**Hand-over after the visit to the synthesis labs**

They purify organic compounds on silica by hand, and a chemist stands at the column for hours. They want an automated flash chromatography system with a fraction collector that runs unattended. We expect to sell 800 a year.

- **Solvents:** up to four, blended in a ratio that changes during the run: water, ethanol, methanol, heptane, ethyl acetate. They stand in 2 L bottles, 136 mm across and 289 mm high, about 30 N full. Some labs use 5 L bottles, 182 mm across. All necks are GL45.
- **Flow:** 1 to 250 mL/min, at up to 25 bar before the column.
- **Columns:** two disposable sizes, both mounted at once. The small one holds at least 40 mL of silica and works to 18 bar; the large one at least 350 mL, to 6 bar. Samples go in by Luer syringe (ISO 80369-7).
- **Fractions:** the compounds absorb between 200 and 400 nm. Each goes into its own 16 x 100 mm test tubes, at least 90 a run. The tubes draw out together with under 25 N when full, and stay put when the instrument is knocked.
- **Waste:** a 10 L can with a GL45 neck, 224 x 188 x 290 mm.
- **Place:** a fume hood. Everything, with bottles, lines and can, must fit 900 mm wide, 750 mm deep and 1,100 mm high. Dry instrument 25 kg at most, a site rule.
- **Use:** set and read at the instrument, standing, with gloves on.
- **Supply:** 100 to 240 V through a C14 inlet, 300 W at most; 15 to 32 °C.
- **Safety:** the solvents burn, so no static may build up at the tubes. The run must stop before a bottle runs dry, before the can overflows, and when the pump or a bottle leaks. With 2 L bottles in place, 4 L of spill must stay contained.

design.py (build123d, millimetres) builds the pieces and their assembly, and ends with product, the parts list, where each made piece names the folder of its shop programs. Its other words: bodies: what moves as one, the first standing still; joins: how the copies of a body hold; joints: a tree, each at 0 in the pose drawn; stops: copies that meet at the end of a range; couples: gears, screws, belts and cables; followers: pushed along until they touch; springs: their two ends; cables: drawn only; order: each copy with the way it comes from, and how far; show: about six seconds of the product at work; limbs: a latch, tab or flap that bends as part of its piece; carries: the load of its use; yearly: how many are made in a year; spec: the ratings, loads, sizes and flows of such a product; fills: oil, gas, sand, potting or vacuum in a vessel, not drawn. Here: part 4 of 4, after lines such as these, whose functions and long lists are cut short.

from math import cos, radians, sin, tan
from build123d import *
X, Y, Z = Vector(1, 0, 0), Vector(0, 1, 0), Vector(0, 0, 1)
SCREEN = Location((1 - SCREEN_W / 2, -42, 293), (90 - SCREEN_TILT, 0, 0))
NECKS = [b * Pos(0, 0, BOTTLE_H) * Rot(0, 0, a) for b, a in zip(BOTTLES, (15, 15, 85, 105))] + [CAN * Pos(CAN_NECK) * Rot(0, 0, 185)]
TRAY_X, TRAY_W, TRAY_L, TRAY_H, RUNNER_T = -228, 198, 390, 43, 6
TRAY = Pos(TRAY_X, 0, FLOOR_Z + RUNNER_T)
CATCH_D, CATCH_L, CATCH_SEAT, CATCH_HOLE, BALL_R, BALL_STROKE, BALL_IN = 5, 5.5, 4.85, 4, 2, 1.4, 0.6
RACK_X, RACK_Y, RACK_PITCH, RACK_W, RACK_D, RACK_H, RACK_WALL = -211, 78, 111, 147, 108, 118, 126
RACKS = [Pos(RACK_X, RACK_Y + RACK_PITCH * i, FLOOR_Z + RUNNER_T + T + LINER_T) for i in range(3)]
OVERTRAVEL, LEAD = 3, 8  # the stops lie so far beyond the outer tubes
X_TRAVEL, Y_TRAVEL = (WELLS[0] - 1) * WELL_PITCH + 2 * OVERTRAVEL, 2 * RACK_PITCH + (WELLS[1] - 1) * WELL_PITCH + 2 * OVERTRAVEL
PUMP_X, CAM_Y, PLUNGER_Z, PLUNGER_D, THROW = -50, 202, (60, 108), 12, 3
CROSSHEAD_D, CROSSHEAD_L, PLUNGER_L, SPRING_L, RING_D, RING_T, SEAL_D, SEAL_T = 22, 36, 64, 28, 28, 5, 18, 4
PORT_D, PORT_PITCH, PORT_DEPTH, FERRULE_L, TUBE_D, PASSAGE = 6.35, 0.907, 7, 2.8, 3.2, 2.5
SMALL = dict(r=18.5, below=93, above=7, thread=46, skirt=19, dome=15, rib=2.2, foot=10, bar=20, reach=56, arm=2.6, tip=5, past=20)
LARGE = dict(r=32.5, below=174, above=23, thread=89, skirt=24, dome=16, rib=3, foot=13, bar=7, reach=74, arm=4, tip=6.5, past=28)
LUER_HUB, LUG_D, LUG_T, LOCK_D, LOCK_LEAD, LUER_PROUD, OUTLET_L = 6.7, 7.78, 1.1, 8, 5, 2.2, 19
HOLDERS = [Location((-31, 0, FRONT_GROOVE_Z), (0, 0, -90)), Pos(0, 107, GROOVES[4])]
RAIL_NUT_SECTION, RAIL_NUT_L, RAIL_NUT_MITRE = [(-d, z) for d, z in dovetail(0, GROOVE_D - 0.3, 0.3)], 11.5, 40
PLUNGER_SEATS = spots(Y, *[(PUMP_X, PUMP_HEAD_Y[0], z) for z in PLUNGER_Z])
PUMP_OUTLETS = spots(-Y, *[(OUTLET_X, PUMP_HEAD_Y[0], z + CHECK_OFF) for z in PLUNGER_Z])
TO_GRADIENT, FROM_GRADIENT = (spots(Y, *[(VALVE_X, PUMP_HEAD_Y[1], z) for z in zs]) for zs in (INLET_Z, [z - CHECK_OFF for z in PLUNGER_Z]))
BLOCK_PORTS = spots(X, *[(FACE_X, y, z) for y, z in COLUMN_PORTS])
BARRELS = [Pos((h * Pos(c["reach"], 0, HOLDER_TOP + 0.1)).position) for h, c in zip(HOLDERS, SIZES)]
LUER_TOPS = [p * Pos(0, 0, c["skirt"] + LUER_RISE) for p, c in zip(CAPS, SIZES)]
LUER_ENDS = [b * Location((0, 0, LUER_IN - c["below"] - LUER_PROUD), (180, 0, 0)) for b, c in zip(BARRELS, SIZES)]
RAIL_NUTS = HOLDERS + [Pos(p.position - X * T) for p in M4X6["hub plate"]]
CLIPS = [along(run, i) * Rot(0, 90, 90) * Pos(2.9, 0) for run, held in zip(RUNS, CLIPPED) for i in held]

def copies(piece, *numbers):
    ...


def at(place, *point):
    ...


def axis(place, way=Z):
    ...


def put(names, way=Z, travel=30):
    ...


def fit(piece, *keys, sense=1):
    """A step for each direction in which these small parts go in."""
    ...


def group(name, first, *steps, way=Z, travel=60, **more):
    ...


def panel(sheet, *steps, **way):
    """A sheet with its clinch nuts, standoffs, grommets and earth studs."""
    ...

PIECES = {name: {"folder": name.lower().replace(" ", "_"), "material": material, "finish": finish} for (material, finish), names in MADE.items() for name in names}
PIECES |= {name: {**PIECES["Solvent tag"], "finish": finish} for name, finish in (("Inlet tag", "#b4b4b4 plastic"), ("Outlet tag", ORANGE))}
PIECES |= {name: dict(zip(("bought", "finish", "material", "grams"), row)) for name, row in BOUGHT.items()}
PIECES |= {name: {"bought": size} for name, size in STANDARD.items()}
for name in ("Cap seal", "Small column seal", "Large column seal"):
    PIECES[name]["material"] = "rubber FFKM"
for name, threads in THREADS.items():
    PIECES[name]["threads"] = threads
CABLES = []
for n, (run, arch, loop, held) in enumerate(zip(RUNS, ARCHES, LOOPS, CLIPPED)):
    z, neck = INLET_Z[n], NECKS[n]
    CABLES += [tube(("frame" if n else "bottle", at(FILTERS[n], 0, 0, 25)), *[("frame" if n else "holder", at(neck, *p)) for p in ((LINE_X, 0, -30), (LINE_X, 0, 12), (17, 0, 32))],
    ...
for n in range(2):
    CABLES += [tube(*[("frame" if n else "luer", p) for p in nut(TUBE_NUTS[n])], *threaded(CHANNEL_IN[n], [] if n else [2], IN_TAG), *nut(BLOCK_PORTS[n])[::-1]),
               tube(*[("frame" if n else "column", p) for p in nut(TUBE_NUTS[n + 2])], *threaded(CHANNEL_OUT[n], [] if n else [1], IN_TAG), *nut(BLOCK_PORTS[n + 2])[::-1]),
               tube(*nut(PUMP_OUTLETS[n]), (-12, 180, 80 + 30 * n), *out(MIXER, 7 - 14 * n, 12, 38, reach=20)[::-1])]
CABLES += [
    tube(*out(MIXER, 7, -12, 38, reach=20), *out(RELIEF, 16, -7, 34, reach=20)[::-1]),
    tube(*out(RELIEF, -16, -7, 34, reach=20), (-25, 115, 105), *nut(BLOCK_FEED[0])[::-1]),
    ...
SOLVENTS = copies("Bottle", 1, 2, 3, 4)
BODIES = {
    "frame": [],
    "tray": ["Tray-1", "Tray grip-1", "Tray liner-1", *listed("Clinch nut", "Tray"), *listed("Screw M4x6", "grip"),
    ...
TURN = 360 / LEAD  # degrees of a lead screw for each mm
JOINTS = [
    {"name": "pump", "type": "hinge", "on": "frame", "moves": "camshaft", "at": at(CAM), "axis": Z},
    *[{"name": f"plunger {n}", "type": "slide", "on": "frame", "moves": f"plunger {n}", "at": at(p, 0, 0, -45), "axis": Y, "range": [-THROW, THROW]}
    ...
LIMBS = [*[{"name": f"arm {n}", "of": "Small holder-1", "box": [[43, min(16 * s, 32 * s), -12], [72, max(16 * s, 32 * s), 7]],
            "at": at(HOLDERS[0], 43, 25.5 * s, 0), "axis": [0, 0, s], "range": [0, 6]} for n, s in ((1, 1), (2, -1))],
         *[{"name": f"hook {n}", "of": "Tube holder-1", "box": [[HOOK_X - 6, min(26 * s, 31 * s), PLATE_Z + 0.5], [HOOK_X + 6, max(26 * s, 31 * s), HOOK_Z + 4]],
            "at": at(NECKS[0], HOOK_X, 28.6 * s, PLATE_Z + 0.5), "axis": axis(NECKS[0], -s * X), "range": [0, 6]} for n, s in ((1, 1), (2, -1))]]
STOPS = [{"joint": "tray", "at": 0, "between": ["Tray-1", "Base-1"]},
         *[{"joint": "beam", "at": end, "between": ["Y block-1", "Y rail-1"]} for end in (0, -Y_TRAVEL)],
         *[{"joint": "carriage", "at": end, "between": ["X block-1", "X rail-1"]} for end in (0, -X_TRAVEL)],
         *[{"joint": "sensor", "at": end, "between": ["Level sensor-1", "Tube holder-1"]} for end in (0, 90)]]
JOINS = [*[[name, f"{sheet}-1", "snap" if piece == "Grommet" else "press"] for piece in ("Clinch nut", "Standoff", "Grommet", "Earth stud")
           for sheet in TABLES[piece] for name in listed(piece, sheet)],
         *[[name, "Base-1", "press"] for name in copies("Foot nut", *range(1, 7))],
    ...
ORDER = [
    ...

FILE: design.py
    *fit("Screw M4x8", "wall foot", "front"), put("Drip pan-1"), put("Leak sensor-2"), *panel("Tower brace", travel=200), *fit("Screw M4x8", "brace"),
    put("Relief valve-1", X, 130), *fit("Screw M4x8", "relief"),
    *group("pump", "Pump housing-1", put(copies("Guide bush", 1, 2) + copies("Dowel", 1, 2), Y, 70),
           *group("camshaft", "Camshaft-1", put("Cam bearing-1", -Z), put("Cam bearing-2", Z, 50),
                  put(["Bearing inner ring-1", "Bearing outer ring-1"], -Z), put(["Bearing inner ring-2", "Bearing outer ring-2"]), travel=90),
           put("Motor mount-1"), put("Coupling-1", Z, 40), put(["Pump motor-1", "Pump motor shaft-1"]), put(copies("Screw M5x65", 1, 2, 3, 4), Z, 130),
           put("Index sensor-1", -X), put("Index nut-1", -X),
           *[step for n in (1, 2) for step in group(f"piston {n}", f"Crosshead-{n}", put(f"Plunger-{n}", Y), way=Y, travel=80)],
           put(copies("Return spring", 1, 2), Y, 55), put(copies("Support ring", 1, 2), Y),
           *group("head", "Pump head-1", put(copies("Plunger seal", 1, 2), -Y), put(copies("Inlet check valve", 1, 2) + copies("Outlet check valve", 1, 2), X, 35),
                  put(copies("Tube nut", 10, 11), -Y), put("Gradient valve-1", Y), *fit("Screw M3x12", "gradient"), way=Y),
           put(copies("Head washer", 1, 2, 3, 4), Y), put(copies("Screw M5x55", 1, 2, 3, 4), Y, 60)),
    *group("ports", "Port block-1", put(copies("Column valve", 1, 2), -X), *fit("Screw M3x12", "valves"), put("Tube nut-9", Y)),
    *fit("Screw M4x12", "pump", "block"), put("Mixer-1"), put(["Detector-1", "Air pump-1"], X, 130),
    *fit("Screw M4x8", "mixer", "detector", "air pump"),
    *group("beam", "Beam-1", put(["X rail-1", "X block-1"], -Z), put("Home sensor-1", -Z), *fit("Screw M4x8", "x rail", "x home"),
           put("Cable tie-1"), put("Y nut-1", -Y), *fit("Screw M3x6", "y nut"),
           *group("carriage", "Carriage-1", put("X nut-1", X), *fit("Screw M3x12", "x nut"), put("Diverter valve-1", -Y), put(copies("Screw M3x20", 1, 2), -Y),
                  put(copies("Tube nut", 12, 13), -X), put("Tube nut-14", -Z), put("Nozzle-1", -Z), put("Earth clip-1", -Z, 50), way=-Z),
           put(copies("Screw M3x30", 1, 2, 3, 4), -Z, 35), put(["X motor-1", "X lead screw-1"], -X, 175), *fit("Screw M3x6", "x motor"), way=-X),
    *fit("Screw M3x6", "y block"),
    *panel("Motor bracket", put(["Y motor-1", "Y lead screw-1"], Y, 345), *fit("Screw M3x6", "y motor"),
           put("Home sensor-2", -Z), *fit("Screw M4x8", "y home"), way=Y, travel=345),
    *panel("Deck", travel=90), *fit("Screw M4x8", "wall top", "brace top", "bracket"), put("Screen housing-1", axis(SCREEN), 90),
    *group("screen", "Touch panel-1", put("Bezel-1", axis(SCREEN)), way=axis(SCREEN)), *fit("Screw M4x12", "screen"),
    put("Power supply-1"), *fit("Screw M4x6", "supply"), put("Controller board-1"), *fit("Screw M3x6", "controller"),
    *panel("Hood", put(copies("Tub stud", 1, 2), -Z), put("Roof seal-1", axis(SCREEN)), way=Y, travel=400),
    *panel("Side panel", put("Line guide-1", X), put("Tapping screw-1", -X), way=X), *fit("Screw M4x6", "side"), *fit("Screw M4x8", "side top"), put("Side rail-1", X),
    *fit("Screw M4x8", "hood", "rail low", "rail top"),
    *panel("Rear panel", put(copies("Fan", 1, 2), -Y), put(["Mains inlet-1", "Data ports-1"], Y), *fit("Screw M3x12", "inlet"),
           put(copies("Screw M3x25", *range(1, 9)), Y), put(copies("Lock nut", *range(1, 13)), -Y), way=Y),
    *fit("Screw M4x8", "back base", "back side", "back wall", "back deck", "back hood"),
    {"put": ["Tub-1"], "path": [[0, 0, 11], [0, 30, 0], [0, 0, 60]]}, put("Leak sensor-1", Z, 110),
    *[put(f"Rail nut-{n}", axis(p, X), 10) | {"turn": {"at": at(p), "axis": axis(p, X), "angle": 90 - RAIL_NUT_MITRE}} for n, p in enumerate(RAIL_NUTS, 1)],
    *panel("Hub plate", way=X), *fit("Screw M4x6", "hub plate"), put("Hub board-1", X), *fit("Screw M3x6", "hub"),
    *group("hub cover", "Hub cover-1", put("Light pipe-1", -Y), way=X), *fit("Screw M4x8", "hub"),
    put(copies("Tube nut", 5, 6, 7, 8) + copies("Suction nut", 1, 2, 3, 4) + ["Short nut-1"], X),
    *panel("Tray", put("Tray liner-1", Z, 50), put("Tray grip-1", Z, 50), *fit("Screw M4x6", "grip"),
           *[step for n in (1, 2, 3) for step in group(f"rack {n}", f"Rack-{n}", put(f"Rack shelf-{n}", -Z, 90), put(f"Rack floor-{n}", -Z, 70), put(f"Rack transponder-{n}", X))],
           put(copies("Test tube", *range(1, 8)), Z, 120), way=-Y, travel=400,
           aside={name: -BALL_IN * Z for name in copies("Catch ball", 1, 2)}),  # the tray's rear bend presses the balls down
    put("Mains plug-1", Y), put("Waste can-1"), put(SOLVENTS, Z, 120), put(copies("Inlet filter", 1, 2, 3, 4), Z, 300),
]
for n, (size, place) in enumerate(zip(("Small", "Large"), HOLDERS), 1):
    # the frits lie trapped between floor, silica and plug, the O-ring is squeezed in its gland, and the lock ring draws the outlet onto its taper
    JOINS += [[name, f"{size} barrel-1", "press"] for name in (*copies(f"{size} frit", 1, 2), f"{size} column seal-1", f"Luer outlet-{n}")]
    JOINS += [[f"Lock ring-{n}", f"{size} barrel-1", "weld"]]  # ultrasonic
    JOINS += [[f"{size} barrel-1", f"{size} holder-1", "snap"]]  # round tips spring past its middle, and its shoulder rests on them
    ORDER += [*group(f"holder {n}", f"{size} holder-1", put(f"Thumbwheel-{n}"), way=axis(place, X)),
              *group(f"column {n}", f"{size} barrel-1", put(f"{size} frit-1", Z, 230), put(f"{size} frit-2", Z, 60),
                     *group(f"column cap {n}", f"{size} column cap-1", put([f"{size} column seal-1", f"{size} distributor-1"], -Z)),
                     put([f"Luer inlet-{n}", f"Luer collar-{n}"], Z, 8) | {"lead": LOCK_LEAD, "at": at(LUER_TOPS[n - 1])}, put(f"Tube nut-{n}"),
                     put(f"Lock ring-{n}", -Z), put(f"Luer outlet-{n}", -Z, 8) | {"lead": LOCK_LEAD, "at": at(LUER_ENDS[n - 1])},
                     put(f"Tube nut-{n + 2}", -Z), way=axis(place, X))]
for n in range(1, 6):
    JOINS += [[f"Tube holder-{n}", f"Bottle cap-{n}", "snap"], [f"Level sensor-{n}", f"Tube holder-{n}", "snap"], [f"Hinge pin-{n}", f"Level sensor-{n}", "press"]]
    ORDER += group(f"cap {n}", f"Bottle cap-{n}", put(f"Cap seal-{n}", -Z), put(f"Tube holder-{n}"), put(f"Level sensor-{n}", Z, 50),
                   put(f"Hinge pin-{n}", axis(NECKS[n - 1], Y), 40), *[put("Waste insert-1", Z, 50)] * (n == 5))
# Tags and clips are pushed onto the lines, which are laid as their units go in and have no steps
ORDER += [put([*copies("Solvent tag", 1, 2, 3, 4), "Inlet tag-1", "Outlet tag-1", *copies("Line clip", *range(1, len(CLIPS) + 1))], X, 10)]


def act(name, joint, grip, point, hold, by, *curve):
    """Curves are in N along a slide or at a flap's edge, and in N mm on what turns about its own axis."""
    return {"act": name, "joint": joint, "from": curve[0][0], "to": curve[-1][0], "grip": grip, "at": point, "hold": hold, "by": by, "curve": curve, "source": "worked"}


ACTS = [
    act("lift", "bottle", "Bottle-1", at(NECKS[0], 0, -20, -29), "Tub-1", ["weight"], (0, 0), (1, 30), (120, 30)),
    act("lid latch", "sensor", "Level sensor-1", at(NECKS[0], 6, 12, 20), "Tube holder-1", [["Level sensor-1", "Tube holder-1"]], (0, 0), (1.1, 9.5), (4, 3), (25, 0.4), (90, 0)),
    act("screw cap", "cap", "Bottle cap-1", at(NECKS[0], 0, -27.5, -10), "Bottle-1", [["Cap seal-1", "Bottle-1"], ["Bottle cap-1", "Bottle-1"]],
        (1900, 20), (55, 30), (25, 500), (0, 1500)),
    act("spring clamp", "column", "Small barrel-1", at(BARRELS[0], SMALL["r"], 0, -50), "Tower front-1", ["arm 1", "arm 2"],
        (40, 0), (17, 0), (14, 14), (8, 4), (3, -4), (0, 0)),
    {"act": "luer slip", "mate": "syringe", "hold": "Small column cap-1", "by": ["taper"], "curve": [(0, 0), (5, 1), (6, 25)], "source": "worked"},
    act("luer lock", "luer", "Luer collar-1", at(LUER_TOPS[0], 5.5, 0, 1), "Small column cap-1", [["Luer collar-1", "Small column cap-1"], ["Luer inlet-1", "Small column cap-1"]],
        (120, 2), (40, 4), (0, 90)),  # from where the thread takes the lugs
    act("fitting nut", "fitting", "Tube nut-5", at(BLOCK_PORTS[0], 4.7, 0, 12), "Port block-1", [["Tube nut-5", "Port block-1"], "ferrule"], (1800, 5), (180, 15), (0, 350)),
    {"act": "tube from hole", "mate": "16x100", "hold": "Rack-1", "by": ["weight"], "curve": [(0, 0), (1, 0.25), (60, 0.25)], "source": "worked"},
    act("lift", "rack", "Rack-1", at(RACKS[0], -RACK_W / 2 - 19, 0, RACK_H), "Tray-1", ["weight"], (0, 0), (1, 2.2), (80, 2.2)),
    act("drawer", "tray", "Tray grip-1", at(TRAY, 0, -19, 34), "Base-1",
        ["weight", *copies("Ball catch", 1, 2), *[["Tray-1", f"{piece}-{n}"] for piece in ("Catch ball", "Runner") for n in (1, 2)]],
        (0, 0), (0.1, 9), (0.7, 6), (1.5, 3.7), (180, 3.7), (185, 4.3), (TRAY_L, 4.3)),
]
BAR = 30
SPEC = {
    "mates": [["Bottle-1", "GL45 neck"], ["Waste can-1", "GL45 neck"], ["Bottle cap-1", "GL45 cap"], ["Small column cap-1", "luer female lock"],
              ["Small barrel-1", "luer male"], ["Port block-1", "1/4-28 port"], ["Rack-1", "16x100 hole"]],
    # one of each kind; the FEP lines and the detector's fused silica cell are wetted too
    "wetted": [f"{piece}-1" for piece in ("Bottle", "Cap seal", "Inlet filter", "Gradient valve", "Pump head", "Inlet check valve", "Outlet check valve", "Plunger",
                                          "Plunger seal", "Mixer", "Column valve", "Port block", "Luer inlet", "Small column cap", "Small column seal", "Small frit",
                                          "Small distributor", "Small barrel", "Luer outlet", "Relief valve", "Diverter valve", "Nozzle", "Test tube", "Waste can")],
    "meets": ["water", "ethanol", "methanol", "heptane", "ethyl acetate"], "range_c": [15, 32], "bar": BAR, "volts": 230, "watts": 250,
    "work": [{"drive": "pump", "by": "motor", "out": "plunger 1", "travel": 2 * THROW, "newtons": 340, "rated": 2000},  # the motor's torque at 221 rpm
             *[{"drive": drive, "by": "motor", "out": body, "travel": travel, "newtons": 10, "rated": 200}
               for drive, body, travel in (("y screw", "beam", Y_TRAVEL), ("x screw", "carriage", X_TRAVEL))]],
    "loads": [{"in": name, "bar": BAR} for name in ("Pump head-1", "Port block-1")] + [{"in": "Small barrel-1", "bar": SMALL["bar"]}, {"in": "Large barrel-1", "bar": LARGE["bar"]}],
    "flows": [{"of": "ethanol", "bar": BAR, "in": at(a, 0, 0, -2), "out": at(b, 0, 0, -PORT_DEPTH - 1), "bore": 1.5} for a, b in zip(FROM_GRADIENT, PUMP_OUTLETS)],
    "acts": ACTS,
}

product = {
    "name": "Automated flash chromatography system with fraction collector",
    "yearly": 800,
    "pieces": PIECES, "bodies": BODIES, "joins": JOINS, "joints": JOINTS, "stops": STOPS, "cables": CABLES, "order": ORDER,
    "couples": [{"follows": body, "drive": f"{a.lower()} screw", "ratio": -1 / TURN, "starts": 4, "between": [f"{a} nut-1", f"{a} lead screw-1"]}
                for body, a in (("beam", "Y"), ("carriage", "X"))],
    "followers": [{"joint": f"plunger {n}", "between": [f"Crosshead-{n}", f"Cam bearing-{n}"], "toward": -1} for n in (1, 2)]
    + [{"joint": f"catch {n}", "between": [f"Catch ball-{n}", "Tray-1"], "toward": 1} for n in (1, 2)]
    + [{"joint": limb["name"], "between": [limb["name"], other], "toward": -1} for limb, other in zip(LIMBS, ["Small barrel-1"] * 2 + ["Level sensor-1"] * 2)],
    "springs": [{"copy": f"Return spring-{n}", "from": [f"plunger {n}", at(p, 0, 0, -RING_T - SPRING_L)], "to": ["frame", at(p, 0, 0, -RING_T)]}
                for n, p in enumerate(PLUNGER_SEATS, 1)],
    "limbs": LIMBS,
    "fills": [{"in": name, "of": "water", "litres": 2} for name in SOLVENTS]
    + [{"in": "Small barrel-1", "of": "sand", "litres": 0.047}, {"in": "Large barrel-1", "of": "sand", "litres": 0.42}],
    "spec": SPEC,
    "carries": [{"on": ["Tub-1"], "newtons": 200}],
    "show": [{"move": {"pump": 720, "y screw": (Y_TRAVEL - OVERTRAVEL) * TURN}, "seconds": 2}, {"move": {"pump": 1440, "x screw": (X_TRAVEL - OVERTRAVEL) * TURN}, "seconds": 1.5},
             {"move": {"tray": 140, "sensor": 90}, "seconds": 1.5}, {"move": {"tray": 0, "sensor": 0}, "seconds": 1.5}],
}
